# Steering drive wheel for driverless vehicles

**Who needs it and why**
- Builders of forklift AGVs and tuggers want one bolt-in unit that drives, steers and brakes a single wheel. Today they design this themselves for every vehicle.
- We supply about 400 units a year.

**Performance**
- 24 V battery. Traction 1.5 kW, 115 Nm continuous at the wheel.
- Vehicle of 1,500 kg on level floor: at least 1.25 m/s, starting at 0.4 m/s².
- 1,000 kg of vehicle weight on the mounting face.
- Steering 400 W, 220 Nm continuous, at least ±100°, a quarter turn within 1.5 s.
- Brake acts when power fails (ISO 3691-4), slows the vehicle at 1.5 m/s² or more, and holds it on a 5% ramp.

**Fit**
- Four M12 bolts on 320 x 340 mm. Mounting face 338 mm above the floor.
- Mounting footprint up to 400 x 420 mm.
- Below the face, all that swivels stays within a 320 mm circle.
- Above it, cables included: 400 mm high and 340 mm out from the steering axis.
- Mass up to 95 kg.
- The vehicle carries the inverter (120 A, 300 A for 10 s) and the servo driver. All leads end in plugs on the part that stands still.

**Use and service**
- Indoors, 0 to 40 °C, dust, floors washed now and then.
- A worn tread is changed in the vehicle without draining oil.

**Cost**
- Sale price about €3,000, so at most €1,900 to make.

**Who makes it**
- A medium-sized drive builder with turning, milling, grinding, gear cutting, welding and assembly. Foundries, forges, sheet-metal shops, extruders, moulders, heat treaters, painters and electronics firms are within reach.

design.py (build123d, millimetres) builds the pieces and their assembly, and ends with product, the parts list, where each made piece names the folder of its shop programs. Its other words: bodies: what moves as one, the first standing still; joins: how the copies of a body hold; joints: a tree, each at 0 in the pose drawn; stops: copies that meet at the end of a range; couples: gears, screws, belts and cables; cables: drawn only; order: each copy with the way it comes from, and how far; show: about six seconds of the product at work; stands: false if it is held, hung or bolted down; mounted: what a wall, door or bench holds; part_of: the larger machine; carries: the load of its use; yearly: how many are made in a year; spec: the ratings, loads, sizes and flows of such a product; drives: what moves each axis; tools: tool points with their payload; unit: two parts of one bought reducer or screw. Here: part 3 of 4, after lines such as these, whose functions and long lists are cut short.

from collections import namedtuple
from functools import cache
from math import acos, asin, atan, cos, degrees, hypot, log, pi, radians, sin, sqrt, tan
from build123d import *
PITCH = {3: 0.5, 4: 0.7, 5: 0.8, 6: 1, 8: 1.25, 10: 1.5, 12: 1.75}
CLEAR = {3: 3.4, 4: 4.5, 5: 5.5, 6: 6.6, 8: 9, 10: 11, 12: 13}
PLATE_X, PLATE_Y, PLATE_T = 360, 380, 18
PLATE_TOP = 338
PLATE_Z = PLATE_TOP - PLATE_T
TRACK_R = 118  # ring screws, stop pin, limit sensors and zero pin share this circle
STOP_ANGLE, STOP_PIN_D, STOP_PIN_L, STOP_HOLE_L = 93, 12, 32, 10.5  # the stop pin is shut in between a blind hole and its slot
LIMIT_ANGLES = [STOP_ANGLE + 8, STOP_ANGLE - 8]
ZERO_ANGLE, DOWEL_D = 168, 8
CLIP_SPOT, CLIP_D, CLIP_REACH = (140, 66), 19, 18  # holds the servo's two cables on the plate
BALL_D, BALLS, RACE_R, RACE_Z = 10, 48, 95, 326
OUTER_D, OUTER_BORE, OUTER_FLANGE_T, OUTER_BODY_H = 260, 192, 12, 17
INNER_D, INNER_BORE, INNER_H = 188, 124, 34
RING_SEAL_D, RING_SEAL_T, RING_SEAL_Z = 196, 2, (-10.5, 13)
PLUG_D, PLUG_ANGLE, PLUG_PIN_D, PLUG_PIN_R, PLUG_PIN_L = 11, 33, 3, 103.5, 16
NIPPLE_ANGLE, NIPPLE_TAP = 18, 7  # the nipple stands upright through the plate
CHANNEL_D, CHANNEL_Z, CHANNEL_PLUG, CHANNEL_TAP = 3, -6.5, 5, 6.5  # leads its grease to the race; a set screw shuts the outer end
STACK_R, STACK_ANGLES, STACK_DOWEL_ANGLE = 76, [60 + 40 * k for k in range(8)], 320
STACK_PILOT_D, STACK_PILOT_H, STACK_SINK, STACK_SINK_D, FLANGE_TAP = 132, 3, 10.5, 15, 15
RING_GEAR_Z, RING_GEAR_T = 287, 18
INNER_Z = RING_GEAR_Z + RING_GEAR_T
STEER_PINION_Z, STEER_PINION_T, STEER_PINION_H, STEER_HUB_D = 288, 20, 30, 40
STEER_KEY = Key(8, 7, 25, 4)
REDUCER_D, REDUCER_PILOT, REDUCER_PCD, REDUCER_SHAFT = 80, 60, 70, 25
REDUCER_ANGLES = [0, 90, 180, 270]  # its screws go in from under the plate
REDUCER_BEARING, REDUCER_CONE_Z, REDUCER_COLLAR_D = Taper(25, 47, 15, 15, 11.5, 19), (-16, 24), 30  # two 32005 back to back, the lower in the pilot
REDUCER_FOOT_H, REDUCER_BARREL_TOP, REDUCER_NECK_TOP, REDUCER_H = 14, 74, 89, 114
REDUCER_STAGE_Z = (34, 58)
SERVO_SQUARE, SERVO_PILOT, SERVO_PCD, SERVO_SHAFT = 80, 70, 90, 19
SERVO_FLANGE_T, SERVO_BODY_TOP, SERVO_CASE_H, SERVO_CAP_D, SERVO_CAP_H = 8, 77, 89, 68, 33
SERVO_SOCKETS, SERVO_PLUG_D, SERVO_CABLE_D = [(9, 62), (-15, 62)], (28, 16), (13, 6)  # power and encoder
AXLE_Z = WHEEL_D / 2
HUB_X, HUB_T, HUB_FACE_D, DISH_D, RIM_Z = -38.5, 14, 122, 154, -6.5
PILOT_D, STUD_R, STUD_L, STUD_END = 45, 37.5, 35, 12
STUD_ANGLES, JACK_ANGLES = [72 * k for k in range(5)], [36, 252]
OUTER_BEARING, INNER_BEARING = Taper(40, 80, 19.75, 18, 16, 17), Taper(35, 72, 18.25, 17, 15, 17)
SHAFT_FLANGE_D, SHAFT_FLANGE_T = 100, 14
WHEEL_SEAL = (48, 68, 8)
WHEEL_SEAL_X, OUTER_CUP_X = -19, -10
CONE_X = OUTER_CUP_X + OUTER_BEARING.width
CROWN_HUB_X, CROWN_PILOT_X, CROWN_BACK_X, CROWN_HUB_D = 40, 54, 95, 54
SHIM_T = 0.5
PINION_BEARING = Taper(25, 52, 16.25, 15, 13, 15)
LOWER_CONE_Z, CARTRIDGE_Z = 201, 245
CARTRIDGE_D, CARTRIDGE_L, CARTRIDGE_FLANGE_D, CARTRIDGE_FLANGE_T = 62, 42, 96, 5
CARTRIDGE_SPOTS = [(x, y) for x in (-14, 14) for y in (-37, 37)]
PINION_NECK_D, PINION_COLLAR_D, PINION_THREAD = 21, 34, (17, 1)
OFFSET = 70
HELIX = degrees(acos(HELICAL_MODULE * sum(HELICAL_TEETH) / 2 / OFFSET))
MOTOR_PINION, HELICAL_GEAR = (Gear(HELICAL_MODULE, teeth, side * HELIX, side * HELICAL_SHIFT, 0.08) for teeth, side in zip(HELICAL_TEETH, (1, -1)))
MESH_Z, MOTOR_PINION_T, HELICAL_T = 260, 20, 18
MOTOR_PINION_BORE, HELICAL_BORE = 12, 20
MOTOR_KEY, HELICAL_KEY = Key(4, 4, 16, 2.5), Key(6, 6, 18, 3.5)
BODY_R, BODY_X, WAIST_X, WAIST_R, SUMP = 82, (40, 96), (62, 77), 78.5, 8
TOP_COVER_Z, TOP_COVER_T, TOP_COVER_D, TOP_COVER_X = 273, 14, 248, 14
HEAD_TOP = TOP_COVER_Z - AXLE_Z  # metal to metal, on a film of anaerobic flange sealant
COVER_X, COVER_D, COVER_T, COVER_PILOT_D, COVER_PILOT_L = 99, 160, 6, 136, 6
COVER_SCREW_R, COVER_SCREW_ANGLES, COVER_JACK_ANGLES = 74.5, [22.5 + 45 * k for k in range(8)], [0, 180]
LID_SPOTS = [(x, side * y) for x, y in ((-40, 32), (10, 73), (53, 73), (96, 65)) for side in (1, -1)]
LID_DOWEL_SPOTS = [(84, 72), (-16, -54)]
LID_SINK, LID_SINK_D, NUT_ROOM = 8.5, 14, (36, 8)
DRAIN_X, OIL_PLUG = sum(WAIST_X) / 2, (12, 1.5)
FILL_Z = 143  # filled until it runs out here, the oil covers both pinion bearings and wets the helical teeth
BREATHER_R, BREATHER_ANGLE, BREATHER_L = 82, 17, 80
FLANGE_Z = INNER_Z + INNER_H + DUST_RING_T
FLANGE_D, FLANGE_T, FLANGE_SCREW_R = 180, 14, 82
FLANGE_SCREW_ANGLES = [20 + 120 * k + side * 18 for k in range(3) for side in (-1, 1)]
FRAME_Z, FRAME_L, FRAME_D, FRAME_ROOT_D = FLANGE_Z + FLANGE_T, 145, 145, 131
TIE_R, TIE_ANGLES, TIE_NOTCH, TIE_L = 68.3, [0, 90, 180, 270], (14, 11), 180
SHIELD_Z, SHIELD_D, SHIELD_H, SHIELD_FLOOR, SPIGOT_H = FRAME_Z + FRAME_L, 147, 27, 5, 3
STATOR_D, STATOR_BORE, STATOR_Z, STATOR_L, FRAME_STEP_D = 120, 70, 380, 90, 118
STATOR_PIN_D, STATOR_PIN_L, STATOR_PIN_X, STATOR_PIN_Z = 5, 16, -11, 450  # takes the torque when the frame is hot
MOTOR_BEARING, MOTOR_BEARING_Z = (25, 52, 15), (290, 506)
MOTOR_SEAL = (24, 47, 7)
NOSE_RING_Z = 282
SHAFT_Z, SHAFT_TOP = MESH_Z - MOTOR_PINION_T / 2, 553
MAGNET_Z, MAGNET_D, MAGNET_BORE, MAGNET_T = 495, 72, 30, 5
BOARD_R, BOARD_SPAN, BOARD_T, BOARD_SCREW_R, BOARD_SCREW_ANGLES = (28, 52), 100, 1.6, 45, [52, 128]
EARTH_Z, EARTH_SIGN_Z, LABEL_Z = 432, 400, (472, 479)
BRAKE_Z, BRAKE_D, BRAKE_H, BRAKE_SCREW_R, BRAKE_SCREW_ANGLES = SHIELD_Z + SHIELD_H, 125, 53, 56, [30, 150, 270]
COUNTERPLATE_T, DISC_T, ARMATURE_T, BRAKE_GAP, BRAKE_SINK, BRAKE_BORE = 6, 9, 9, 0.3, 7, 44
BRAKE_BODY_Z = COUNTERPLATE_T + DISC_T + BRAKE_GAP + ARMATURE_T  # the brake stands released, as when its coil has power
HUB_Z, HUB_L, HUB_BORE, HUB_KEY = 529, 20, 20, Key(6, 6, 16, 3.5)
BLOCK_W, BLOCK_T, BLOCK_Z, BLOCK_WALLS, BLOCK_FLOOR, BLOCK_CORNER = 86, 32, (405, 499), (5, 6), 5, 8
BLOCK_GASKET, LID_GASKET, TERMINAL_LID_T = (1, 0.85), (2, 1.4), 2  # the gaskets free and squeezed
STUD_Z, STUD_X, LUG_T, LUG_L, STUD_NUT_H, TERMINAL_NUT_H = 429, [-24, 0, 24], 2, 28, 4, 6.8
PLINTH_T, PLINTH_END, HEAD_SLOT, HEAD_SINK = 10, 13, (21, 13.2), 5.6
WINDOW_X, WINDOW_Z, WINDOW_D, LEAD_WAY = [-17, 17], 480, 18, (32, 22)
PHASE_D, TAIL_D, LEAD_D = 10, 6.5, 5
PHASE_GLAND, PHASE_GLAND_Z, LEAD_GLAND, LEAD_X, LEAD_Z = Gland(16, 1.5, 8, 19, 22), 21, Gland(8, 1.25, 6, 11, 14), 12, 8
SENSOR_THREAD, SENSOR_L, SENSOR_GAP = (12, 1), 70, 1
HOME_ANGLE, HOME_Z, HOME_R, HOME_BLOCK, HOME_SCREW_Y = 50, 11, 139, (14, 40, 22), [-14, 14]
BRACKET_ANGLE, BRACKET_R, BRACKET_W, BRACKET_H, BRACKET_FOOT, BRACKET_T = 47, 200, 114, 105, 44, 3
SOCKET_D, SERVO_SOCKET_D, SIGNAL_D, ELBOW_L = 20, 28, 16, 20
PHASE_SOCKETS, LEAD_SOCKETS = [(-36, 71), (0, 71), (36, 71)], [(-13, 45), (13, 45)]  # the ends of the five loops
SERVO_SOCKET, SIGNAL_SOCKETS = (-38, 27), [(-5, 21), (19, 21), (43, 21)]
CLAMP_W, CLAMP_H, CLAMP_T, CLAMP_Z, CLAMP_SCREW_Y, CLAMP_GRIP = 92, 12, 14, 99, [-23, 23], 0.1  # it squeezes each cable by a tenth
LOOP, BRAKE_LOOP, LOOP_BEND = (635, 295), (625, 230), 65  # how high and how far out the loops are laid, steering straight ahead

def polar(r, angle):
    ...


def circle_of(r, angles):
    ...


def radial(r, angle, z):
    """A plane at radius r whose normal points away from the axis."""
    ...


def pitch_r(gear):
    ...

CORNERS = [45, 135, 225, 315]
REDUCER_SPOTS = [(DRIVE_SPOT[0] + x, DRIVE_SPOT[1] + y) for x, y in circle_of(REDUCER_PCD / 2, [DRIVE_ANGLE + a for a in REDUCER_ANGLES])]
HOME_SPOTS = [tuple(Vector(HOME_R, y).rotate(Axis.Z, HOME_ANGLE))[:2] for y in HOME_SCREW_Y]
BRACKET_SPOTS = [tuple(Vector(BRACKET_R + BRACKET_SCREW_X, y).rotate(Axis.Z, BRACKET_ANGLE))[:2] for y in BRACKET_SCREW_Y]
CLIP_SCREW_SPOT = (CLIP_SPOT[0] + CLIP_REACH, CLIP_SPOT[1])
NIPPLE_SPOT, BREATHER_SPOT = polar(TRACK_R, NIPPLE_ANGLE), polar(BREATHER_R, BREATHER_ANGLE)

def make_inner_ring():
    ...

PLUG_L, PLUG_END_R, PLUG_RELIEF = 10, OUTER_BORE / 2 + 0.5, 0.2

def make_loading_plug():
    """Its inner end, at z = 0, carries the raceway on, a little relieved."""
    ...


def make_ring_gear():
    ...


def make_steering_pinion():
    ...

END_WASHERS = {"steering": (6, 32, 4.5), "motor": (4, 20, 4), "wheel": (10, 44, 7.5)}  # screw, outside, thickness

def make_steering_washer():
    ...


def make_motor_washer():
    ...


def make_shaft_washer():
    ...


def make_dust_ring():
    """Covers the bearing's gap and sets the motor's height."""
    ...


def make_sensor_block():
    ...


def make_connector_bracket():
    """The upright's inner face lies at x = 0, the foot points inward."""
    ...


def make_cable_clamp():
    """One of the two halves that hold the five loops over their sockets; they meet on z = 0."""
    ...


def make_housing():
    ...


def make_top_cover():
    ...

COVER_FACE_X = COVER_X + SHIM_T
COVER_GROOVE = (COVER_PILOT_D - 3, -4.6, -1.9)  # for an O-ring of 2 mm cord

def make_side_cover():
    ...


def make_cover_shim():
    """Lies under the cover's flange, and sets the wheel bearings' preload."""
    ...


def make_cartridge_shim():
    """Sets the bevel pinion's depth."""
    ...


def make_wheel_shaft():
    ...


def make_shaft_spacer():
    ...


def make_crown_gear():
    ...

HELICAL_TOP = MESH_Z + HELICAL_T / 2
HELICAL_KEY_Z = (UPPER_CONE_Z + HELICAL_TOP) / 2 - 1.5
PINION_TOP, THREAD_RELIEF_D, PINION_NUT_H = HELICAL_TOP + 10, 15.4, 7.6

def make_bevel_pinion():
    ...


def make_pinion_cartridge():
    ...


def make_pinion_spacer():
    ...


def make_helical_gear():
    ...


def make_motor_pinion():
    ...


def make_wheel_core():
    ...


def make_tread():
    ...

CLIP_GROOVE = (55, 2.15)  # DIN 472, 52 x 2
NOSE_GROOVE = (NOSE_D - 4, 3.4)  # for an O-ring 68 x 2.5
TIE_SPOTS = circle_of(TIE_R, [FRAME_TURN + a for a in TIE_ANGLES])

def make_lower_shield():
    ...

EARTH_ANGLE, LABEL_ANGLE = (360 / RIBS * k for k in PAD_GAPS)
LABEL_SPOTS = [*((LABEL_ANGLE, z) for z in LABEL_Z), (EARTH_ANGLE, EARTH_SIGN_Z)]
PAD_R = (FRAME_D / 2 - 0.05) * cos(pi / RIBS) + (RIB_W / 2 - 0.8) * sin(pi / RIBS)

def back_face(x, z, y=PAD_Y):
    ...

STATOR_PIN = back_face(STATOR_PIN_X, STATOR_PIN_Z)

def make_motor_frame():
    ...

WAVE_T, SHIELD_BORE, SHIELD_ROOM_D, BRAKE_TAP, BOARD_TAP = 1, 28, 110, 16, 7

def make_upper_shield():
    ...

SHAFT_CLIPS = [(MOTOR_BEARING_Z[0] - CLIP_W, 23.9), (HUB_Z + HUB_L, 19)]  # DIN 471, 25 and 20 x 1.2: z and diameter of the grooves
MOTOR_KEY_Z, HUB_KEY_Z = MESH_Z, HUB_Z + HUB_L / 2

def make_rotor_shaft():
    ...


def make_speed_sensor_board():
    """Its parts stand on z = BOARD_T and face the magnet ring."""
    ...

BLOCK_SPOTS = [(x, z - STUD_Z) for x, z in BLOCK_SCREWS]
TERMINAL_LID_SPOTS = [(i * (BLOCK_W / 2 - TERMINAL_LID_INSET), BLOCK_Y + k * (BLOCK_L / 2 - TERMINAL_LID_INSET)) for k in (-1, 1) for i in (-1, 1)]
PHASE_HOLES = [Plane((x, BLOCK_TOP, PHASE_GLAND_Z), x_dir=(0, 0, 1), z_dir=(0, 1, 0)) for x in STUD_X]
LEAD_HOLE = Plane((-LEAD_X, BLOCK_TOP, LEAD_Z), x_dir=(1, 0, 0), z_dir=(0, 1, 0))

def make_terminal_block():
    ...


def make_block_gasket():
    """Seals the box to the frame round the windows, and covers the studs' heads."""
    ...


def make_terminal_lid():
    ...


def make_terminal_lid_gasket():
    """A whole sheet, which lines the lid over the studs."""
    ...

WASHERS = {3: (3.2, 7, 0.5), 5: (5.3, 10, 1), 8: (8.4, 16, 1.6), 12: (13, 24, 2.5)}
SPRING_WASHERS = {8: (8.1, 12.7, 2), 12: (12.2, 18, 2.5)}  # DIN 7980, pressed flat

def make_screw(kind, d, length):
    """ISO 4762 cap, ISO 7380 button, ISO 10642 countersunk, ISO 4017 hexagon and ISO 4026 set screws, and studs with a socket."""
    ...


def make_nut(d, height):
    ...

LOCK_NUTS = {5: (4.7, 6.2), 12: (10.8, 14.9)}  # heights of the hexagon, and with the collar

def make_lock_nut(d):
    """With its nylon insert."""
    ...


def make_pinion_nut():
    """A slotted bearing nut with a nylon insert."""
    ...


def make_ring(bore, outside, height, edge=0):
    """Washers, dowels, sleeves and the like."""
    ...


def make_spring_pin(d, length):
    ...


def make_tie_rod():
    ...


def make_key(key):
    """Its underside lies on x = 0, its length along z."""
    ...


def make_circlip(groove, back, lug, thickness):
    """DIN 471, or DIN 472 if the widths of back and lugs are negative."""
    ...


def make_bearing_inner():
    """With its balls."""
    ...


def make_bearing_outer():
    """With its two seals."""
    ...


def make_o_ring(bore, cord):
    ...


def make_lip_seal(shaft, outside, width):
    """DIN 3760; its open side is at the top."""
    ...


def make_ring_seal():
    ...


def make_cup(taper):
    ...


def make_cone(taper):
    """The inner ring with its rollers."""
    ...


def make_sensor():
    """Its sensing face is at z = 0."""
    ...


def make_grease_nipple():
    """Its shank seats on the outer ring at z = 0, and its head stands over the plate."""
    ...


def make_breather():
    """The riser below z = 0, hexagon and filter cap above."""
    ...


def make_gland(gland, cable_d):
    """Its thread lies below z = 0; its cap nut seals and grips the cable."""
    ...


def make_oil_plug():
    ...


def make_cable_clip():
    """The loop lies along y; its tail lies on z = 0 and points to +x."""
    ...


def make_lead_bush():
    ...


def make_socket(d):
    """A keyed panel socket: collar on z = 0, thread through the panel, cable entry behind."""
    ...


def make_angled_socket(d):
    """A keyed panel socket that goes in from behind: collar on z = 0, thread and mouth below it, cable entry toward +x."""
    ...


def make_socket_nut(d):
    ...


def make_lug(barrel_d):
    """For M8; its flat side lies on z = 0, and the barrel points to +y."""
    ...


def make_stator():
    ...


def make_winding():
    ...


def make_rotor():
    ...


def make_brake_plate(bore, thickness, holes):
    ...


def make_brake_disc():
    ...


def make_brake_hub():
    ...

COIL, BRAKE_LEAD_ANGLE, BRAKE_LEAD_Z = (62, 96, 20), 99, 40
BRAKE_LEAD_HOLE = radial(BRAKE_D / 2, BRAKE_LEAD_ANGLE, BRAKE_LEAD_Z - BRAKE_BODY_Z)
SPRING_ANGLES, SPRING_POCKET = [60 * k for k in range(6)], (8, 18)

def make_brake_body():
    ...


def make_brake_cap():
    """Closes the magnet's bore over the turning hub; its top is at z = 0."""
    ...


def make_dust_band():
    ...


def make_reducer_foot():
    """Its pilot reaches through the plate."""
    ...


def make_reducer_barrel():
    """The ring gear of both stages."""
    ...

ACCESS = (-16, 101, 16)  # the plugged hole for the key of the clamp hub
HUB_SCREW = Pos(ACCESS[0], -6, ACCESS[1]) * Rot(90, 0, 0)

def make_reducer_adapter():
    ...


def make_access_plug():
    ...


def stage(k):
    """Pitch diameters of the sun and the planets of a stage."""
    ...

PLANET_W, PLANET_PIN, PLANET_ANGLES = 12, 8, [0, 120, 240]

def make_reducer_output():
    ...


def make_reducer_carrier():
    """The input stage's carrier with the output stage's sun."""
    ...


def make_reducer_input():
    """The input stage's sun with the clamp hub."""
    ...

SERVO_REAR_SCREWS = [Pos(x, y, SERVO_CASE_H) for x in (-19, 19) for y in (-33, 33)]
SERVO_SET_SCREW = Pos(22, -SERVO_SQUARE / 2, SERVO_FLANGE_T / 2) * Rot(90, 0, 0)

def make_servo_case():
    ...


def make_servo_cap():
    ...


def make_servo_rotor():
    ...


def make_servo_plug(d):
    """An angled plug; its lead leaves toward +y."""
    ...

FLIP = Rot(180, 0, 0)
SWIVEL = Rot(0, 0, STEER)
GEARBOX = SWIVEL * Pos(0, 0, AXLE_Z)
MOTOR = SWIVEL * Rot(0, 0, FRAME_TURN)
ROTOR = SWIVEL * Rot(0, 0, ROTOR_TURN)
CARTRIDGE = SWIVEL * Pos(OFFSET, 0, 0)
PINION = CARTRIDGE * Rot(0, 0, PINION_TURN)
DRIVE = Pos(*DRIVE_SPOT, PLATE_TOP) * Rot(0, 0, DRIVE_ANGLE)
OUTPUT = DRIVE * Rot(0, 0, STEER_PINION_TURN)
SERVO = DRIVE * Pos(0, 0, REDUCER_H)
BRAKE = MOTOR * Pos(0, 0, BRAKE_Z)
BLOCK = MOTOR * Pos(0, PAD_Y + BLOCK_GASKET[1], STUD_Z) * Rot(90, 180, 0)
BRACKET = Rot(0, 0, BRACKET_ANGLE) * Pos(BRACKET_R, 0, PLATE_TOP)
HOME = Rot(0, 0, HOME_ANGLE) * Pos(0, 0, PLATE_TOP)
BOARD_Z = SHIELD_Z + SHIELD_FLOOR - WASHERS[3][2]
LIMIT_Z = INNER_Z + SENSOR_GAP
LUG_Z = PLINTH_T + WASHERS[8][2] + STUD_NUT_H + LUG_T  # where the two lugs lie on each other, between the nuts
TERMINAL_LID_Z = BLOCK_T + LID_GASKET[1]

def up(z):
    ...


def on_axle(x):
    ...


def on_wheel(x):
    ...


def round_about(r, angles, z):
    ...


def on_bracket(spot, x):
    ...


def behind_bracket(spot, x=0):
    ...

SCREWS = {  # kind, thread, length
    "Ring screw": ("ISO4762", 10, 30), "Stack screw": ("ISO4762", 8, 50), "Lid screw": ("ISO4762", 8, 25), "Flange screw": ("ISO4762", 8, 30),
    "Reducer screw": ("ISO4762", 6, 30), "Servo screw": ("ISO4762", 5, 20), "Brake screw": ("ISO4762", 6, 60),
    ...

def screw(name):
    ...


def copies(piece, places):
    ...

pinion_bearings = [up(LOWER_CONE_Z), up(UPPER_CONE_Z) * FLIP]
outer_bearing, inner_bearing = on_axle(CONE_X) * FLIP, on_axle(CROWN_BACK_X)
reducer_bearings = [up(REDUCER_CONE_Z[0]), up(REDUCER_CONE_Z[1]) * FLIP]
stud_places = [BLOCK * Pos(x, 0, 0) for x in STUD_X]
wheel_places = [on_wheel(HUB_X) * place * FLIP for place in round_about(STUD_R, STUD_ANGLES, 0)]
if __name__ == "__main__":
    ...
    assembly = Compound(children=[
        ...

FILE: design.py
        radial(PLUG_END_R, PLUG_ANGLE, RACE_Z).location * make_loading_plug(),  # Loading plug-1
        Pos(*polar(PLUG_PIN_R, PLUG_ANGLE), PLATE_Z + OUTER_BODY_H - PLUG_PIN_L - 3) * make_spring_pin(PLUG_PIN_D, PLUG_PIN_L),  # Plug pin-1
        *copies(make_ring_seal(), [up(PLATE_Z + z) for z in RING_SEAL_Z]),  # Ring seal
        Pos(*NIPPLE_SPOT, PLATE_Z) * make_grease_nipple(),  # Grease nipple-1
        radial(OUTER_D / 2 - 0.2, NIPPLE_ANGLE, PLATE_Z + CHANNEL_Z).location * screw("Channel plug"),  # Channel plug-1
        SWIVEL * up(INNER_Z) * make_inner_ring(),  # Inner ring-1
        SWIVEL * up(RING_GEAR_Z) * make_ring_gear(),  # Ring gear-1
        *copies(screw("Stack screw"), [SWIVEL * p for p in round_about(STACK_R, STACK_ANGLES, INNER_Z + INNER_H - STACK_SINK)]),  # Stack screw
        SWIVEL * Pos(*polar(STACK_R, STACK_DOWEL_ANGLE), RING_GEAR_Z - 8) * make_ring(0, DOWEL_D, 40, 0.8),  # Stack dowel-1
        SWIVEL * up(INNER_Z + INNER_H) * make_dust_ring(),  # Dust ring-1

        DRIVE * make_reducer_foot(),  # Reducer foot-1
        DRIVE * make_reducer_barrel(),  # Reducer barrel-1
        DRIVE * make_reducer_adapter(),  # Reducer adapter-1
        DRIVE * Pos(ACCESS[0], -SERVO_SQUARE / 2, ACCESS[1]) * Rot(90, 0, 0) * make_access_plug(),  # Access plug-1
        *copies(make_cup(REDUCER_BEARING), [DRIVE * p for p in reducer_bearings]),  # Reducer cup
        *copies(make_cone(REDUCER_BEARING), [OUTPUT * p for p in reducer_bearings]),  # Reducer cone
        OUTPUT * make_reducer_output(),  # Reducer output-1
        *copies(make_ring(PLANET_PIN, stage(0)[1] - 0.2, PLANET_W, 0.5), [OUTPUT * p for p in round_about(sum(stage(0)) / 2, PLANET_ANGLES, REDUCER_STAGE_Z[0])]),  # Output planet
        DRIVE * make_reducer_carrier(),  # Reducer carrier-1
        *copies(make_ring(PLANET_PIN, stage(1)[1] - 0.2, PLANET_W, 0.5), [DRIVE * p for p in round_about(sum(stage(1)) / 2, PLANET_ANGLES, REDUCER_STAGE_Z[1])]),  # Input planet
        DRIVE * make_reducer_input(),  # Reducer input-1
        DRIVE * HUB_SCREW * screw("Hub screw"),  # Hub screw-1
        *copies(screw("Reducer screw"), [Pos(x, y, PLATE_Z) * FLIP for x, y in REDUCER_SPOTS]),  # Reducer screw
        OUTPUT * up(STEER_PINION_Z - PLATE_TOP) * make_steering_pinion(),  # Steering pinion-1
        OUTPUT * Pos(REDUCER_SHAFT / 2 - STEER_KEY.depth, 0, STEER_PINION_Z + (STEER_PINION_H + 0.5) / 2 - PLATE_TOP) * make_key(STEER_KEY),  # Steering key-1
        OUTPUT * up(STEER_PINION_Z - PLATE_TOP) * FLIP * make_steering_washer(),  # Steering washer-1
        OUTPUT * up(STEER_PINION_Z - PLATE_TOP - END_WASHERS["steering"][2]) * FLIP * screw("Steering pinion screw"),  # Steering pinion screw-1
        SERVO * make_servo_case(),  # Servo case-1
        *copies(make_screw("ISO4762", 3, 8), [SERVO * p for p in SERVO_REAR_SCREWS]),  # Servo rear screw
        SERVO * SERVO_SET_SCREW * make_screw("ISO4026", 4, 4),  # Servo set screw-1
        SERVO * up(SERVO_CASE_H) * make_servo_cap(),  # Servo cap-1
        SERVO * up(18) * make_ring(40, 68, 54, 3),  # Servo stator-1
        SERVO * make_ring(20.06, 47, 14, 0.6),  # Servo front bearing-1
        SERVO * up(76) * make_ring(15.06, 35, 10, 0.6),  # Servo rear bearing-1
        SERVO * up(SERVO_CASE_H) * make_ring(8.2, 48, 22, 1),  # Servo encoder-1
        SERVO * make_servo_rotor(),  # Servo rotor-1
        *copies(screw("Servo screw"), [SERVO * p for p in round_about(SERVO_PCD / 2, CORNERS, SERVO_FLANGE_T)]),  # Servo screw
        SERVO * back_face(*SERVO_SOCKETS[0], SERVO_SQUARE / 2 + 3).location * make_servo_plug(SERVO_PLUG_D[0]),  # Servo plug-1
        SERVO * back_face(*SERVO_SOCKETS[1], SERVO_SQUARE / 2 + 3).location * make_servo_plug(SERVO_PLUG_D[1]),  # Encoder plug-1

        GEARBOX * make_housing(),  # Housing-1
        SWIVEL * up(TOP_COVER_Z) * make_top_cover(),  # Top cover-1
        *copies(screw("Lid screw"), [SWIVEL * Pos(x, y, TOP_COVER_Z + TOP_COVER_T - LID_SINK) for x, y in LID_SPOTS]),  # Lid screw
        *copies(make_ring(0, DOWEL_D, 24, 0.8), [GEARBOX * Pos(x, y, HEAD_TOP - 13) for x, y in LID_DOWEL_SPOTS]),  # Lid dowel
        *copies(make_oil_plug(), [GEARBOX * Pos(DRAIN_X, 0, 0.5 - WAIST_R - SUMP) * FLIP, GEARBOX * back_face(DRAIN_X, FILL_Z, WAIST_R).location]),  # Oil plug
        SWIVEL * Pos(*BREATHER_SPOT, FRAME_Z) * make_breather(),  # Breather-1
        on_axle(COVER_FACE_X) * make_side_cover(),  # Side cover-1
        on_axle(COVER_FACE_X + sum(COVER_GROOVE[1:]) / 2) * make_o_ring(COVER_GROOVE[0], 2),  # Cover O-ring-1
        on_axle(COVER_X) * make_cover_shim(),  # Cover shim-1
        *copies(screw("Cover screw"), [on_axle(COVER_FACE_X) * p for p in round_about(COVER_SCREW_R, COVER_SCREW_ANGLES, COVER_T)]),  # Cover screw
        on_axle(WHEEL_SEAL_X) * make_lip_seal(*WHEEL_SEAL),  # Wheel seal-1
        outer_bearing * make_cup(OUTER_BEARING),  # Outer wheel cup-1
        outer_bearing * make_cone(OUTER_BEARING),  # Outer wheel cone-1
        inner_bearing * make_cup(INNER_BEARING),  # Inner wheel cup-1
        inner_bearing * make_cone(INNER_BEARING),  # Inner wheel cone-1
        on_wheel(HUB_X) * make_wheel_shaft(),  # Wheel shaft-1
        on_wheel(CONE_X) * make_shaft_spacer(),  # Shaft spacer-1
        on_wheel(OFFSET) * make_crown_gear(),  # Crown gear-1
        on_wheel(CROWN_BACK_X + INNER_BEARING.cone) * make_shaft_washer(),  # Shaft washer-1
        on_wheel(CROWN_BACK_X + INNER_BEARING.cone + END_WASHERS["wheel"][2]) * screw("Shaft screw"),  # Shaft screw-1
        on_wheel(HUB_X) * make_wheel_core(),  # Wheel core-1
        on_wheel(HUB_X) * make_tread(),  # Tread-1
        *copies(make_screw("stud", 12, STUD_L + STUD_END), [p * up(STUD_L) for p in wheel_places]),  # Wheel stud
        *copies(make_ring(*WASHERS[12]), [p * up(HUB_T) for p in wheel_places]),  # Wheel washer
        *copies(make_ring(*SPRING_WASHERS[12]), [p * up(HUB_T + WASHERS[12][2]) for p in wheel_places]),  # Wheel spring washer
        *copies(make_lock_nut(12), [p * up(HUB_T + WASHERS[12][2] + SPRING_WASHERS[12][2]) for p in wheel_places]),  # Wheel nut

        CARTRIDGE * up(CARTRIDGE_Z) * make_pinion_cartridge(),  # Pinion cartridge-1
        CARTRIDGE * up(CARTRIDGE_Z - SHIM_T) * make_cartridge_shim(),  # Cartridge shim-1
        *copies(screw("Cartridge screw"), [CARTRIDGE * Pos(x, y, CARTRIDGE_Z + CARTRIDGE_FLANGE_T) for x, y in CARTRIDGE_SPOTS]),  # Cartridge screw
        *copies(make_cup(PINION_BEARING), [CARTRIDGE * p for p in pinion_bearings]),  # Pinion cup
        *copies(make_cone(PINION_BEARING), [CARTRIDGE * p for p in pinion_bearings]),  # Pinion cone

        PINION * up(AXLE_Z) * make_bevel_pinion(),  # Bevel pinion-1
        PINION * up(LOWER_CONE_Z + PINION_BEARING.cone) * make_pinion_spacer(),  # Pinion spacer-1
        PINION * up(MESH_Z) * make_helical_gear(),  # Helical gear-1
        PINION * Pos(HELICAL_BORE / 2 - HELICAL_KEY.depth, 0, HELICAL_KEY_Z) * make_key(HELICAL_KEY),  # Gear key-1
        PINION * up(HELICAL_TOP) * make_pinion_nut(),  # Pinion nut-1

        SWIVEL * up(FLANGE_Z) * make_lower_shield(),  # Lower shield-1
        *copies(make_ring(*SPRING_WASHERS[8]), [SWIVEL * p for p in round_about(FLANGE_SCREW_R, FLANGE_SCREW_ANGLES, FRAME_Z)]),  # Flange washer
        *copies(screw("Flange screw"), [SWIVEL * p for p in round_about(FLANGE_SCREW_R, FLANGE_SCREW_ANGLES, FRAME_Z + SPRING_WASHERS[8][2])]),  # Flange screw
        up(NOSE_RING_Z) * make_o_ring(NOSE_GROOVE[0], 2.5),  # Nose O-ring-1
        up(TOP_COVER_Z + 1 + MOTOR_SEAL[2]) * FLIP * make_lip_seal(*MOTOR_SEAL),  # Motor seal-1
        *copies(make_bearing_outer(), [up(z) for z in MOTOR_BEARING_Z]),  # Motor bearing outer
        *copies(make_bearing_inner(), [up(z) for z in MOTOR_BEARING_Z]),  # Motor bearing inner
        up(MOTOR_BEARING_Z[0] + MOTOR_BEARING[2]) * make_circlip(CLIP_GROOVE[0], -4.7, -6.7, 2),  # Bore circlip-1
        up(SHAFT_CLIPS[0][0] + 0.1) * make_circlip(SHAFT_CLIPS[0][1], 3, 4.4, 1.2),  # Shaft circlip-1
        up(MOTOR_BEARING_Z[1] + MOTOR_BEARING[2]) * make_ring(44.5, 51, WAVE_T),  # Wave washer-1
        MOTOR * up(FRAME_Z) * make_motor_frame(),  # Motor frame-1
        MOTOR * up(STATOR_Z) * make_stator(),  # Stator-1
        MOTOR * up(STATOR_Z) * make_winding(),  # Winding-1
        MOTOR * STATOR_PIN.location * up(-STATOR_PIN_L - 0.5) * make_spring_pin(STATOR_PIN_D, STATOR_PIN_L),  # Stator pin-1
        ROTOR * up(SHAFT_Z) * make_rotor_shaft(),  # Rotor shaft-1
        ROTOR * up(STATOR_Z) * make_rotor(),  # Rotor-1
        ROTOR * up(MAGNET_Z) * make_ring(MAGNET_BORE, MAGNET_D, MAGNET_T, 0.5),  # Magnet ring-1
        ROTOR * up(MESH_Z) * make_motor_pinion(),  # Motor pinion-1
        ROTOR * Pos(MOTOR_PINION_BORE / 2 - MOTOR_KEY.depth, 0, MOTOR_KEY_Z) * make_key(MOTOR_KEY),  # Motor key-1
        ROTOR * up(SHAFT_Z) * FLIP * make_motor_washer(),  # Motor washer-1
        ROTOR * up(SHAFT_Z - END_WASHERS["motor"][2]) * FLIP * screw("Motor pinion screw"),  # Motor pinion screw-1
        MOTOR * up(SHIELD_Z) * make_upper_shield(),  # Upper shield-1
        *copies(make_tie_rod(), [MOTOR * p for p in round_about(TIE_R, TIE_ANGLES, FLANGE_Z + 2 + TIE_L)]),  # Tie rod
        *copies(make_lock_nut(5), [MOTOR * p for p in round_about(TIE_R, TIE_ANGLES, BRAKE_Z - TIE_NOTCH[1])]),  # Tie nut
        MOTOR * up(BOARD_Z) * Rot(0, 180, 0) * make_speed_sensor_board(),  # Speed sensor board-1
        *copies(make_ring(*WASHERS[3]), [MOTOR * p for p in round_about(BOARD_SCREW_R, BOARD_SCREW_ANGLES, BOARD_Z)]),  # Board washer
        *copies(screw("Board screw"), [MOTOR * p * FLIP for p in round_about(BOARD_SCREW_R, BOARD_SCREW_ANGLES, BOARD_Z - BOARD_T)]),  # Board screw
        *copies(make_ring(*WASHERS[5]), [MOTOR * radial(PAD_R + k, EARTH_ANGLE, EARTH_Z).location for k in (0, 1)]),  # Earth washer
        MOTOR * radial(PAD_R + 2, EARTH_ANGLE, EARTH_Z).location * screw("Earth screw"),  # Earth screw-1
        *copies(screw("Label screw"), [MOTOR * radial(PAD_R, angle, z).location for angle, z in LABEL_SPOTS]),  # Label screw

        BLOCK * up(-BLOCK_GASKET[1]) * make_block_gasket(),  # Block gasket-1
        BLOCK * make_terminal_block(),  # Terminal block-1
        *copies(screw("Terminal stud"), [p * up(HEAD_SINK) * Rot(180, 0, 90) for p in stud_places]),  # Terminal stud
        *copies(make_ring(*WASHERS[8]), [p * up(PLINTH_T) for p in stud_places]),  # Terminal washer
        *copies(make_nut(8, STUD_NUT_H), [p * up(LUG_Z - LUG_T - STUD_NUT_H) for p in stud_places]),  # Stud nut
        *copies(make_lug(TAIL_D + 1.5), [p * up(LUG_Z) * Rot(0, 180, 0) for p in stud_places]),  # Winding lug
        *copies(make_lug(PHASE_D), [p * up(LUG_Z) for p in stud_places]),  # Cable lug
        *copies(make_ring(*SPRING_WASHERS[8]), [p * up(LUG_Z + LUG_T) for p in stud_places]),  # Terminal spring washer
        *copies(make_nut(8, TERMINAL_NUT_H), [p * up(LUG_Z + LUG_T + SPRING_WASHERS[8][2]) for p in stud_places]),  # Terminal nut
        *copies(make_gland(PHASE_GLAND, PHASE_D), [BLOCK * hole.location for hole in PHASE_HOLES]),  # Phase gland
        *copies(make_gland(LEAD_GLAND, LEAD_D), [BLOCK * LEAD_HOLE.location, BRAKE * up(BRAKE_BODY_Z) * BRAKE_LEAD_HOLE.location]),  # Lead gland
        *copies(make_lead_bush(), [MOTOR * back_face(x, WINDOW_Z).location for x in WINDOW_X]),  # Lead bush
        *copies(screw("Block screw"), [BLOCK * Pos(x, y, BLOCK_FLOOR) for x, y in BLOCK_SPOTS]),  # Block screw
        BLOCK * up(TERMINAL_LID_Z - LID_GASKET[0]) * make_terminal_lid_gasket(),  # Terminal lid gasket-1
        BLOCK * up(TERMINAL_LID_Z) * make_terminal_lid(),  # Terminal lid-1
        *copies(screw("Terminal lid screw"), [BLOCK * Pos(x, y, TERMINAL_LID_Z + TERMINAL_LID_T) for x, y in TERMINAL_LID_SPOTS]),  # Terminal lid screw

        BRAKE * make_brake_plate(50, COUNTERPLATE_T, CLEAR[6]),  # Brake counterplate-1
        ROTOR * up(BRAKE_Z + COUNTERPLATE_T + BRAKE_GAP / 2) * make_brake_disc(),  # Brake disc-1
        ROTOR * up(HUB_Z) * make_brake_hub(),  # Brake hub-1
        ROTOR * Pos(HUB_BORE / 2 - HUB_KEY.depth, 0, HUB_KEY_Z) * make_key(HUB_KEY),  # Brake key-1
        up(SHAFT_CLIPS[1][0]) * make_circlip(SHAFT_CLIPS[1][1], 2.6, 4, 1.2),  # Hub circlip-1
        BRAKE * up(BRAKE_BODY_Z - ARMATURE_T) * make_brake_plate(BRAKE_BORE, ARMATURE_T, 10.2),  # Brake armature-1
        *copies(make_ring(CLEAR[6], 10, BRAKE_BODY_Z - COUNTERPLATE_T), [BRAKE * p for p in round_about(BRAKE_SCREW_R, BRAKE_SCREW_ANGLES, COUNTERPLATE_T)]),  # Brake sleeve
        *copies(make_ring(5, 7.6, SPRING_POCKET[1]), [BRAKE * p for p in round_about(BRAKE_SCREW_R - 1, SPRING_ANGLES, BRAKE_BODY_Z)]),  # Brake spring
        BRAKE * up(BRAKE_BODY_Z + 1) * make_ring(COIL[0], COIL[1], COIL[2] - 1),  # Brake coil-1
        BRAKE * up(BRAKE_BODY_Z) * make_brake_body(),  # Brake body-1
        BRAKE * up(BRAKE_H) * make_brake_cap(),  # Brake cap-1
        BRAKE * make_dust_band(),  # Dust band-1
        *copies(screw("Brake screw"), [BRAKE * p for p in round_about(BRAKE_SCREW_R, BRAKE_SCREW_ANGLES, BRAKE_H - BRAKE_SINK)]),  # Brake screw

        *copies(make_sensor(), [*round_about(TRACK_R, LIMIT_ANGLES, LIMIT_Z), HOME * radial(FLANGE_D / 2 + SENSOR_GAP, 0, HOME_Z).location]),  # Proximity sensor
        *copies(make_nut(SENSOR_THREAD[0], 6), [*round_about(TRACK_R, LIMIT_ANGLES, PLATE_TOP), HOME * radial(HOME_R + HOME_BLOCK[0] / 2, 0, HOME_Z).location]),  # Sensor nut
        HOME * Pos(HOME_R, 0, 0) * make_sensor_block(),  # Sensor block-1
        *copies(screw("Sensor block screw"), [Pos(x, y, PLATE_TOP + HOME_BLOCK[2]) for x, y in HOME_SPOTS]),  # Sensor block screw
        BRACKET * make_connector_bracket(),  # Connector bracket-1
        *copies(screw("Bracket screw"), [Pos(x, y, PLATE_TOP + BRACKET_T) for x, y in BRACKET_SPOTS]),  # Bracket screw
        *copies(make_angled_socket(SOCKET_D), [behind_bracket(spot) for spot in PHASE_SOCKETS]),  # Phase socket
        *copies(make_angled_socket(SIGNAL_D), [behind_bracket(spot) for spot in LEAD_SOCKETS]),  # Lead socket
        on_bracket(SERVO_SOCKET, BRACKET_T) * make_socket(SERVO_SOCKET_D),  # Servo socket-1
        *copies(make_socket(SIGNAL_D), [on_bracket(spot, BRACKET_T) for spot in SIGNAL_SOCKETS]),  # Signal socket
        *copies(make_socket_nut(SOCKET_D), [on_bracket(spot, BRACKET_T) for spot in PHASE_SOCKETS]),  # Power socket nut
        behind_bracket(SERVO_SOCKET) * make_socket_nut(SERVO_SOCKET_D),  # Servo socket nut-1
        *copies(make_socket_nut(SIGNAL_D), [*(on_bracket(spot, BRACKET_T) for spot in LEAD_SOCKETS), *(behind_bracket(spot) for spot in SIGNAL_SOCKETS)]),  # Signal socket nut
        *copies(make_cable_clamp(), [side((0, CLAMP_Z), -CLAMP_T) * Rot(0, 0, 90) for side in (on_bracket, behind_bracket)]),  # Cable clamp
        *copies(screw("Clamp screw"), [on_bracket((y, CLAMP_Z), BRACKET_T) for y in CLAMP_SCREW_Y]),  # Clamp screw
        *copies(make_lock_nut(5), [behind_bracket((y, CLAMP_Z), -2 * CLAMP_T) for y in CLAMP_SCREW_Y]),  # Clamp nut
        Pos(*CLIP_SPOT, PLATE_TOP) * make_cable_clip(),  # Cable clip-1
        Pos(*CLIP_SCREW_SPOT, PLATE_TOP + 1.5) * screw("Clip screw"),  # Clip screw-1
    ])


# ---------------------------------------------------------------- product

def n(name, count=1):
    return [f"{name}-{k + 1}" for k in range(count)]


def spot(place, x=0, y=0, z=0):
    return [round(v, 3) for v in (place * Pos(x, y, z)).position]


def way(place, x=0, y=0, z=0):
    return [round(v, 6) for v in (place * Pos(x, y, z)).position - place.position]


def via(body, place, *points):
    """Points of a cable's way: x, y, z and, if it matters, the direction there."""
    return [[body, spot(place, *p[:3])] + ([way(place, *p[3:])] if p[3:] else []) for p in points]


def made(name, material, finish, **more):
    return {name: {"folder": name.lower().replace(" ", "_"), "material": material, "finish": finish, **more}}


def bought(name, what, finish="zinc steel", **more):
    return {name: {"bought": what, "finish": finish, **more}}


def thread(male, d, pitch, start, end):
    return {"male": male, "d": d, "pitch": pitch, "from": list(start), "to": list(end)}


def put(copies, start=None, travel=40, **more):
    return {"put": copies, **({"from": list(start), "travel": travel} if start else {}), **more}


def group(name, *steps):
    return {"group": name, "steps": list(steps)}


UP, DOWN = (0, 0, 1), (0, 0, -1)
INBOARD, OUTBOARD, BACK, AWAY = way(SWIVEL, x=1), way(SWIVEL, x=-1), way(MOTOR, y=1), way(BRACKET, x=1)
INWARD, LOADING = way(BRACKET, x=-1), (*polar(1, PLUG_ANGLE), 0)
BLACK, BRIGHT, PAINT, YELLOW = "blackened steel", "steel", "black paint", "#b89a4a zinc steel"
GEAR_STEEL, SHAFT_STEEL = "case-hardening steel 16MnCr5", "alloy steel 42CrMo4"
REDUCER = "planetary reducer, 80 frame, two stages, 35:1, 110 N m, heavy output on two taper roller bearings: shaft 25, 4 kN at 42 from its face"
SERVO_UNIT = "servo motor 80-frame 24 V 400 W 3000 rpm with multi-turn encoder"
MOTOR_BEARING_UNIT = "sealed deep groove ball bearing 6205-2RS"
BRAKE_UNIT = "spring-applied brake 24 V 30 W 16 N m"
STATOR_UNIT = "wound stator pack 120 x 90 of an induction motor, 4 poles, 24 V 1500 W, with KTY84"
FINISHES = {"Terminal stud": "brass", "Earth screw": "brass"}
MOTOR_LEAD = 2 * pi * pitch_r(MOTOR_PINION) / tan(radians(HELIX))


def rolled_in(copy, angle, *pushed):
    """A ball or spacer goes in by the plug's hole and rolls round to its place; a ball pushes the cups beside the hole along the race."""
    turn = {"turn": {"at": [0, 0, RACE_Z], "axis": UP, "angle": PLUG_ANGLE - angle}} if angle != PLUG_ANGLE else {}
    aside = {"aside": {f"Ball spacer-{k}": way(Rot(0, 0, PLUG_ANGLE), y=1.5 if k == 1 else -1.5) for k in pushed}} if pushed else {}
    return put([copy], LOADING, 25, **turn, **aside)


def loop_to(socket, start, loop=LOOP):
    """An upright loop from a gland on the swivelling motor, back in an S to the clamp on the bracket, and through it into an angled socket."""
    (y, z), top, out = socket, loop[0] - PLATE_TOP, loop[1] - BRACKET_R
    side, mouth = top - LOOP_BEND, CLAMP_Z + CLAMP_H / 2
    lean = 2 * atan((out + CLAMP_T) / (side - mouth))
    return via("frame", BRACKET, (out - LOOP_BEND, (y + start) / 2, top, 1, 0, 0), (out, (3 * y + start) / 4, side, 0, 0, -1),
               ((out - CLAMP_T) / 2, y, (side + mouth) / 2, -sin(lean), 0, -cos(lean)), (-CLAMP_T, y, mouth, 0, 0, -1), (-CLAMP_T, y, z + ELBOW_L, 0, 0, -1))


def servo_cable(k, socket):
    """Down from its plug, along the top of the plate and through the clip."""
    (x, z), d, (y, height) = SERVO_SOCKETS[k], SERVO_CABLE_D[k], socket
    lane, out = CLIP_SPOT[0] + (CLIP_D - d) / 2 * (1, -1)[k], SERVO_SQUARE / 2 + 16
    foot = spot(DRIVE, x, out)
    return {"d": d, "finish": "black rubber", "through": via("frame", SERVO, (x, out, z - 24, 0, 0, -1)) + via("frame", DRIVE, (x, out, 48, 0, 0, -1)) + via(
        "frame", up(PLATE_TOP), (foot[0] - 5, foot[1] + 42, d / 2, -0.15, 1, 0), (lane + 2, 20, d / 2, -0.1, 1, 0), (lane, CLIP_SPOT[1], CLIP_D / 2 + 1.5, 0, 1, 0.1))
        + via("frame", BRACKET, (-16, y, height, 1, 0, 0))}


product = {
    "name": "AGV steering drive wheel",
    "yearly": 400,
    "part_of": "automated guided vehicle",
    "stands": False,
    "mounted": ["Mounting plate-1"],
    "pieces": {
        **made("Mounting plate", "mild steel S235", "#3a3b40 paint", threads=[thread(False, *SENSOR_THREAD, (x, y, 0), (x, y, PLATE_T)) for x, y in circle_of(TRACK_R, LIMIT_ANGLES)]),
        **made("Outer ring", SHAFT_STEEL, BLACK),
        **made("Inner ring", SHAFT_STEEL, BLACK),
        **made("Loading plug", "steel C45", BRIGHT),
        **made("Ring gear", "steel C45", BLACK),
        **made("Steering pinion", GEAR_STEEL, BLACK),
        **made("Steering washer", "steel C45", BLACK),
        **made("Dust ring", "copper", "#7d5540 copper"),
        **made("Index tab", "copper", "#6b5247 copper"),
        **made("Sensor block", "aluminium 6061-T6", "aluminium", threads=[thread(False, *SENSOR_THREAD, (-HOME_BLOCK[0] / 2, 0, HOME_Z), (HOME_BLOCK[0] / 2, 0, HOME_Z))]),
        **made("Connector bracket", "mild steel S235", PAINT),
        **made("Housing", "ductile iron", PAINT),
        **made("Top cover", "structural steel S355", PAINT),
        **made("Side cover", "cast iron", PAINT),
        **made("Cover shim", "steel DC01", BRIGHT),
        **made("Cartridge shim", "steel DC01", BRIGHT),
        **made("Wheel shaft", SHAFT_STEEL, BLACK, threads=[thread(False, 12, PITCH[12], (x, y, 0), (x, y, SHAFT_FLANGE_T)) for x, y in circle_of(STUD_R, STUD_ANGLES)]),
        **made("Shaft spacer", "steel C45", BRIGHT),
        **made("Shaft washer", "steel C45", BRIGHT),
        **made("Crown gear", GEAR_STEEL, BRIGHT),
        **made("Bevel pinion", GEAR_STEEL, BRIGHT),
        **made("Pinion cartridge", "steel C45", BRIGHT),
        **made("Pinion spacer", "steel C45", BRIGHT),
        **made("Helical gear", GEAR_STEEL, BRIGHT),
        **made("Motor pinion", GEAR_STEEL, BRIGHT),
        **made("Motor washer", "steel C45", BRIGHT),
        **made("Wheel core", "cast iron", "#2c313a paint"),
        # Polyurethane of 93 Shore A, cast hot and cured on the core's blasted and primed rim
        **made("Tread", "cast polyurethane", "#d9a016 rubber"),
        **made("Lower shield", "aluminium A356", PAINT, threads=[thread(False, 5, PITCH[5], (x, y, 0), (x, y, FLANGE_T)) for x, y in TIE_SPOTS]),
        **made("Upper shield", "aluminium A356", PAINT),
        **made("Motor frame", "aluminium 6063-T6", "aluminium"),
        **made("Rotor shaft", "steel C45", BRIGHT),
        **made("Speed sensor board", "FR4", "green plastic"),
        **made("Terminal block", "phenolic laminate", "#5a3a22 plastic"),
        **made("Block gasket", "rubber NBR", "black rubber"),
        **made("Terminal lid", "steel DC01", PAINT),
        **made("Terminal lid gasket", "foam", "black rubber"),
        **made("Cable clamp", "acetal (POM)", "black plastic"),
        **{name: {"bought": f"{kind} M{d}x{length}", "finish": FINISHES.get(name, BLACK)} for name, (kind, d, length) in SCREWS.items()},
        **bought("Tie rod", f"ROD M5x{TIE_L}", BLACK),
        **bought("Tie nut", "ISO7040 M5"),
        **bought("Clamp nut", "ISO7040 M5"),
        **bought("Wheel stud", f"stud DIN 938 M12x{STUD_L} 10.9 with a hexagon socket", YELLOW, material=SHAFT_STEEL, threads=[thread(True, 12, PITCH[12], (0, 0, 0), (0, 0, -STUD_L - STUD_END))]),
        **bought("Wheel nut", "self-locking nut ISO 7040 M12", YELLOW, material="steel C45", threads=[thread(False, 12, PITCH[12], (0, 0, 0), (0, 0, LOCK_NUTS[12][1]))]),
        **bought("Wheel washer", "ISO7089 M12", BLACK),
        **bought("Terminal nut", "ISO4032 M8", "brass"),
        **bought("Stud nut", "ISO4035 M8", "brass"),
        **bought("Terminal washer", "ISO7089 M8", "brass"),
        **bought("Earth washer", "ISO7089 M5", "brass"),
        **bought("Board washer", "NYLON M3", "white plastic"),
        **bought("Sensor nut", "ISO4035 M12x1"),
        **bought("Pinion nut", "self-locking slotted nut GUK 17x1", material="steel C45", threads=[thread(False, *PINION_THREAD, (0, 0, 0), (0, 0, PINION_NUT_H))]),
        **{name: {"bought": f"spring washer DIN 7980 {d}", "finish": BLACK, "material": "spring steel"}
           for name, d in (("Flange washer", 8), ("Terminal spring washer", 8), ("Wheel spring washer", 12))},
        **bought("Stop pin", f"hardened dowel pin ISO 8734 {STOP_PIN_D} x {STOP_PIN_L}", BLACK, material="bearing steel 100Cr6"),
        **bought("Plug pin", f"slotted spring pin ISO 8752 {PLUG_PIN_D} x {PLUG_PIN_L}", BLACK, material="spring steel"),
        **bought("Stator pin", f"slotted spring pin ISO 8752 {STATOR_PIN_D} x {STATOR_PIN_L}", BLACK, material="spring steel"),
        **bought("Stack dowel", f"ISO2338 {DOWEL_D}x40", BRIGHT),
        **bought("Lid dowel", f"ISO2338 {DOWEL_D}x24", BRIGHT),
        **{name: {"bought": f"parallel key DIN 6885 A {key.width}x{key.height}x{key.length}", "finish": BRIGHT, "material": "steel C45"}
           for name, key in (("Steering key", STEER_KEY), ("Gear key", HELICAL_KEY), ("Motor key", MOTOR_KEY), ("Brake key", HUB_KEY))},
        **bought("Bore circlip", "circlip DIN 472 52x2", BLACK, material="spring steel", flexible=True),
        **bought("Shaft circlip", "circlip DIN 471 25x1.2", BLACK, material="spring steel", flexible=True),
        **bought("Hub circlip", "circlip DIN 471 20x1.2", BLACK, material="spring steel", flexible=True),
        **bought("Wave washer", "bearing preload wave washer 44.5 x 51", BLACK, material="spring steel", grams=2),
        **bought("Ball", f"BALL {BALL_D}", "chrome"),
        **bought("Ball spacer", "cupped slewing ring ball spacer for 10 mm balls", "white plastic", material="PA6"),
        **bought("Ring seal", "slewing ring lip seal strip NBR 4 x 2", "black rubber", material="rubber NBR"),
        **bought("Wheel seal", "shaft seal DIN 3760 48x68x8 NBR", "black rubber", material="rubber NBR"),
        **bought("Motor seal", "shaft seal DIN 3760 24x47x7 NBR", "black rubber", material="rubber NBR"),
        **bought("Cover O-ring", f"ORING {COVER_GROOVE[0]:g}x2", "black rubber", material="rubber NBR"),
        **bought("Nose O-ring", f"ORING {NOSE_GROOVE[0]:g}x2.5", "black rubber", material="rubber NBR"),
        **{name: {"bought": f"cable gland M{g.thread}x{g.pitch} IP68 for a cable of {d} mm", "finish": "chrome", "material": "brass C360",
                  "threads": [thread(True, g.thread, g.pitch, (0, 0, 0), (0, 0, -g.length))]}
           for name, g, d in (("Phase gland", PHASE_GLAND, PHASE_D), ("Lead gland", LEAD_GLAND, LEAD_D))},
        **bought("Lead bush", f"cable grommet {WINDOW_D - 3} x {WINDOW_D} silicone", "black rubber", material="silicone"),
        **bought("Cable clip", f"P-clip {CLIP_D} mm", "black plastic", material="PA6"),
        **bought("Motor bearing inner", MOTOR_BEARING_UNIT, BRIGHT, material="bearing steel 100Cr6", grams=60),
        **bought("Motor bearing outer", MOTOR_BEARING_UNIT, BRIGHT, material="bearing steel 100Cr6", grams=68),
        **{f"{name} {ring}": {"bought": f"tapered roller bearing {number}", "finish": BRIGHT, "material": "bearing steel 100Cr6", "grams": grams}
           for name, number, weights in (("Outer wheel", 30208, (140, 290)), ("Inner wheel", 30207, (110, 220)), ("Pinion", 30205, (50, 105))) for ring, grams in zip(("cup", "cone"), weights)},
        **bought("Grease nipple", "grease nipple DIN 71412 A M6, long shank", "brass", material="brass C360", threads=[thread(True, 6, 1, (0, 0, 0), (0, 0, -5.5))]),
        **bought("Oil plug", "taper screw plug DIN 906 M12x1.5", BLACK, material="steel C45", threads=[thread(True, *OIL_PLUG, (0, 0, 0), (0, 0, -10))]),
        **bought("Breather", f"gearbox breather with an open filter cap, on a riser tube M8 x {BREATHER_L}", "brass", material="brass C360",
                 threads=[thread(True, 8, PITCH[8], (0, 0, 14 - BREATHER_L), (0, 0, -BREATHER_L))]),
        **bought("Stator", STATOR_UNIT, "grey steel", material="electrical steel M400-50A", grams=3950),
        **bought("Winding", STATOR_UNIT, "copper", material="copper", grams=1900),
        **bought("Rotor", "die-cast cage rotor pack 69.3 x 90 of an induction motor", "aluminium", material="electrical steel M400-50A", grams=1950),
        **bought("Magnet ring", "encoder magnet ring, 64 poles, on a steel hub", BLACK, material="mild steel S235", grams=95),
        **bought("Brake body", BRAKE_UNIT, "zinc steel", material="mild steel S235", grams=1680,
                 threads=[thread(False, LEAD_GLAND.thread, LEAD_GLAND.pitch, spot(BRAKE_LEAD_HOLE.location), spot(BRAKE_LEAD_HOLE.location, z=-LEAD_GLAND.length - 2))]),
        **bought("Brake coil", BRAKE_UNIT, "copper", material="copper", grams=480),
        **bought("Brake armature", BRAKE_UNIT, material="steel C45", grams=740),
        **bought("Brake counterplate", BRAKE_UNIT, material="steel C45", grams=480),
        **bought("Brake sleeve", BRAKE_UNIT, material="steel C45", grams=6),
        **bought("Brake spring", BRAKE_UNIT, BLACK, material="spring steel", grams=2),
        **bought("Brake disc", BRAKE_UNIT, "#6b5a48 plastic", material="aluminium 6061-T6", grams=120),
        **bought("Brake hub", BRAKE_UNIT, BRIGHT, material="steel C45", grams=87),
        **bought("Brake cap", "closure cap NBR for the brake's 44 mm bore", "black rubber", material="rubber NBR"),
        **bought("Dust band", "dust band NBR for a 125 mm brake", "#26262e rubber", material="rubber NBR"),
        **bought("Reducer foot", REDUCER, "aluminium", material="aluminium 6061-T6", grams=235, threads=[thread(False, 6, 1, (x, y, 0), (x, y, 13)) for x, y in circle_of(REDUCER_PCD / 2, REDUCER_ANGLES)]),
        **bought("Reducer barrel", REDUCER, BLACK, material=SHAFT_STEEL, grams=900),
        **bought("Reducer adapter", REDUCER, "aluminium", material="aluminium 6061-T6", grams=420,
                 threads=[thread(False, 5, 0.8, (x, y, REDUCER_H), (x, y, REDUCER_H - 14)) for x, y in circle_of(SERVO_PCD / 2, CORNERS)]),
        **bought("Access plug", REDUCER, "#26262e plastic", material="PA6", grams=1),
        **bought("Reducer cup", REDUCER, BRIGHT, material="bearing steel 100Cr6", grams=38),
        **bought("Reducer cone", REDUCER, BRIGHT, material="bearing steel 100Cr6", grams=74),
        **bought("Reducer output", REDUCER, BRIGHT, material=SHAFT_STEEL, grams=480,
                 threads=[thread(False, 6, 1, (0, 0, STEER_PINION_Z + 0.5 - PLATE_TOP), (0, 0, STEER_PINION_Z + 18.5 - PLATE_TOP))]),
        **bought("Output planet", REDUCER, BRIGHT, material=GEAR_STEEL, grams=36),
        **bought("Reducer carrier", REDUCER, BRIGHT, material=GEAR_STEEL, grams=200),
        **bought("Input planet", REDUCER, BRIGHT, material=GEAR_STEEL, grams=45),
        **bought("Reducer input", REDUCER, BRIGHT, material=GEAR_STEEL, grams=190, threads=[thread(False, 4, 0.7, (ACCESS[0], 0.75, ACCESS[1]), (ACCESS[0], 14, ACCESS[1]))]),
        **bought("Servo case", SERVO_UNIT, "#1c1c20 paint", material="aluminium 6063-T6", grams=620),
        **bought("Servo cap", SERVO_UNIT, "#26262e paint", material="aluminium 6063-T6", grams=55),
        **bought("Servo rear screw", SERVO_UNIT, material="steel C45", grams=1),
        **bought("Servo set screw", SERVO_UNIT, material="steel C45", grams=0.3),
        **bought("Servo stator", SERVO_UNIT, "copper", material="electrical steel M400-50A", grams=850),
        **bought("Servo front bearing", SERVO_UNIT, BRIGHT, material="bearing steel 100Cr6", grams=105),
        **bought("Servo rear bearing", SERVO_UNIT, BRIGHT, material="bearing steel 100Cr6", grams=45),
        **bought("Servo encoder", SERVO_UNIT, "green plastic", material="PBT-GF30", grams=70),
        **bought("Servo rotor", SERVO_UNIT, BRIGHT, material="steel C45", grams=560),
        **bought("Encoder plug", "angled keyed 8-pole plug M12 2 A", "black plastic", material="PA6", grams=20),
        **bought("Servo plug", "angled keyed 4-pole plug 28 mm 50 A", "black plastic", material="PA6", grams=70),
        **bought("Proximity sensor", "inductive proximity sensor M12x1 PNP 10-30 V, 2 mm on steel and aluminium alike", "chrome", material="brass C360", grams=35,
                 threads=[thread(True, *SENSOR_THREAD, (0, 0, 0), (0, 0, SENSOR_L - 8))]),
        **bought("Cable lug", "crimp cable lug 25 mm2 M8", "tin", material="copper"),
        **bought("Winding lug", "crimp cable lug 16 mm2 M8", "tin", material="copper"),
        **bought("Phase socket", "angled keyed single-pole panel socket M20, 10 mm contact, 300 A", "#d2601a plastic", material="PA6-GF30 V0", grams=70,
                 threads=[thread(True, SOCKET_D, 1.5, (0, 0, 0), (0, 0, -10))]),
        **bought("Servo socket", "keyed 4-pole panel socket M28 50 A", "black plastic", material="PA6-GF30 V0", grams=45, threads=[thread(True, SERVO_SOCKET_D, 1.5, (0, 0, 0), (0, 0, -10))]),
        **bought("Signal socket", "keyed 8-pole panel socket M16 4 A", "chrome", material="brass C360", grams=20, threads=[thread(True, SIGNAL_D, 1.5, (0, 0, 0), (0, 0, -10))]),
        **bought("Lead socket", "angled keyed 8-pole panel socket M16 4 A", "chrome", material="brass C360", grams=35, threads=[thread(True, SIGNAL_D, 1.5, (0, 0, 0), (0, 0, -10))]),
        **bought("Servo socket nut", "lock nut M28x1.5", "chrome", material="brass C360", threads=[thread(False, SERVO_SOCKET_D, 1.5, (0, 0, 0), (0, 0, 3))]),
        **bought("Power socket nut", "lock nut M20x1.5", "chrome", material="brass C360", threads=[thread(False, SOCKET_D, 1.5, (0, 0, 0), (0, 0, 3))]),
        **bought("Signal socket nut", "lock nut M16x1.5", "chrome", material="brass C360", threads=[thread(False, SIGNAL_D, 1.5, (0, 0, 0), (0, 0, 3))]),
    },
    "bodies": {
        "frame": ["Mounting plate-1"],
        "swivel": [
            *(f"{name}-1" for name in (
                "Inner ring", "Ring gear", "Stack dowel", "Dust ring", "Housing", "Top cover", "Breather", "Side cover", "Cover O-ring", "Cover shim", "Wheel seal",
                "Outer wheel cup", "Inner wheel cup", "Pinion cartridge", "Cartridge shim", "Lower shield", "Nose O-ring", "Motor seal", "Bore circlip", "Wave washer", "Motor frame",
                "Stator", "Stator pin", "Winding", "Upper shield", "Speed sensor board", "Earth screw", "Block gasket", "Terminal block", "Terminal lid gasket", "Terminal lid",
                "Brake counterplate", "Brake armature", "Brake coil", "Brake body", "Brake cap", "Dust band")),
            *n("Stack screw", 8), *n("Lid screw", 8), *n("Lid dowel", 2), *n("Oil plug", 2), *n("Cover screw", 8), *n("Cartridge screw", 4), *n("Pinion cup", 2),
            *n("Flange washer", 6), *n("Flange screw", 6), *n("Motor bearing outer", 2), *n("Tie rod", 4), *n("Tie nut", 4), *n("Board washer", 2), *n("Board screw", 2), *n("Earth washer", 2),
            *n("Label screw", 3), *n("Winding lug", 3), *n("Terminal stud", 3), *n("Terminal washer", 3), *n("Stud nut", 3), *n("Cable lug", 3),
            *n("Terminal spring washer", 3), *n("Terminal nut", 3), *n("Phase gland", 3), *n("Lead gland", 2), *n("Lead bush", 2), *n("Block screw", 4), *n("Terminal lid screw", 4),
            *n("Brake sleeve", 3), *n("Brake spring", 6), *n("Brake screw", 3)],
        "wheel": ["Wheel shaft-1", "Outer wheel cone-1", "Inner wheel cone-1", "Shaft spacer-1", "Crown gear-1", "Shaft washer-1", "Shaft screw-1", "Wheel core-1", "Tread-1",
                  *n("Wheel stud", 5), *n("Wheel washer", 5), *n("Wheel spring washer", 5), *n("Wheel nut", 5)],
        "pinion shaft": ["Bevel pinion-1", *n("Pinion cone", 2), "Pinion spacer-1", "Helical gear-1", "Gear key-1", "Pinion nut-1"],
        "rotor": ["Rotor shaft-1", "Rotor-1", "Magnet ring-1", "Motor pinion-1", "Motor key-1", "Motor washer-1", "Motor pinion screw-1", *n("Motor bearing inner", 2),
                  "Shaft circlip-1", "Brake disc-1", "Brake hub-1", "Brake key-1", "Hub circlip-1"],
        "steering output": ["Reducer output-1", *n("Reducer cone", 2), *n("Output planet", 3), "Steering pinion-1", "Steering key-1", "Steering washer-1", "Steering pinion screw-1"],
        "steering carrier": ["Reducer carrier-1", *n("Input planet", 3)],
        "servo rotor": ["Servo rotor-1", "Reducer input-1", "Hub screw-1"],
    },

    # Shaft seals, lead bushes, the brake's cap, spring pins and the 8 mm dowels are sold over size, and drawn at their holes' size
    "joins": [
        ["Stop pin-1", "Outer ring-1", "press"], ["Plug pin-1", "Outer ring-1", "press"], ["Stack dowel-1", "Top cover-1", "press"],
        *([dowel, "Housing-1", "press"] for dowel in n("Lid dowel", 2)),
        ["Wheel seal-1", "Housing-1", "press"], ["Outer wheel cup-1", "Housing-1", "press"], ["Inner wheel cup-1", "Side cover-1", "press"], ["Motor seal-1", "Lower shield-1", "press"],
        ["Outer wheel cone-1", "Wheel shaft-1", "press"], ["Inner wheel cone-1", "Wheel shaft-1", "press"],
        *([cup, "Pinion cartridge-1", "press"] for cup in n("Pinion cup", 2)), *([cone, "Bevel pinion-1", "press"] for cone in n("Pinion cone", 2)),
        *([ring, "Rotor shaft-1", "press"] for ring in (*n("Motor bearing inner", 2), "Rotor-1")), ["Magnet ring-1", "Rotor shaft-1", "glue"],
        ["Helical gear-1", "Bevel pinion-1", "press"], ["Motor pinion-1", "Rotor shaft-1", "press"], ["Steering pinion-1", "Reducer output-1", "press"],
        ["Stator-1", "Motor frame-1", "press"], ["Stator pin-1", "Motor frame-1", "press"], ["Tread-1", "Wheel core-1", "overmould"], ["Reducer input-1", "Servo rotor-1", "clamp"],
        *([bush, "Motor frame-1", "press"] for bush in n("Lead bush", 2)), ["Brake cap-1", "Brake body-1", "press"],
        # Both gaskets of the terminal box are self-adhesive
        ["Block gasket-1", "Terminal block-1", "glue"], ["Terminal lid gasket-1", "Terminal lid-1", "glue"],
        # Thread-locking compound on what turns and reverses; the other screws and the studs take it too, unlisted
        ["Motor pinion screw-1", "Rotor shaft-1", "glue"], ["Shaft screw-1", "Wheel shaft-1", "glue"], ["Steering pinion screw-1", "Reducer output-1", "glue"],
    ],
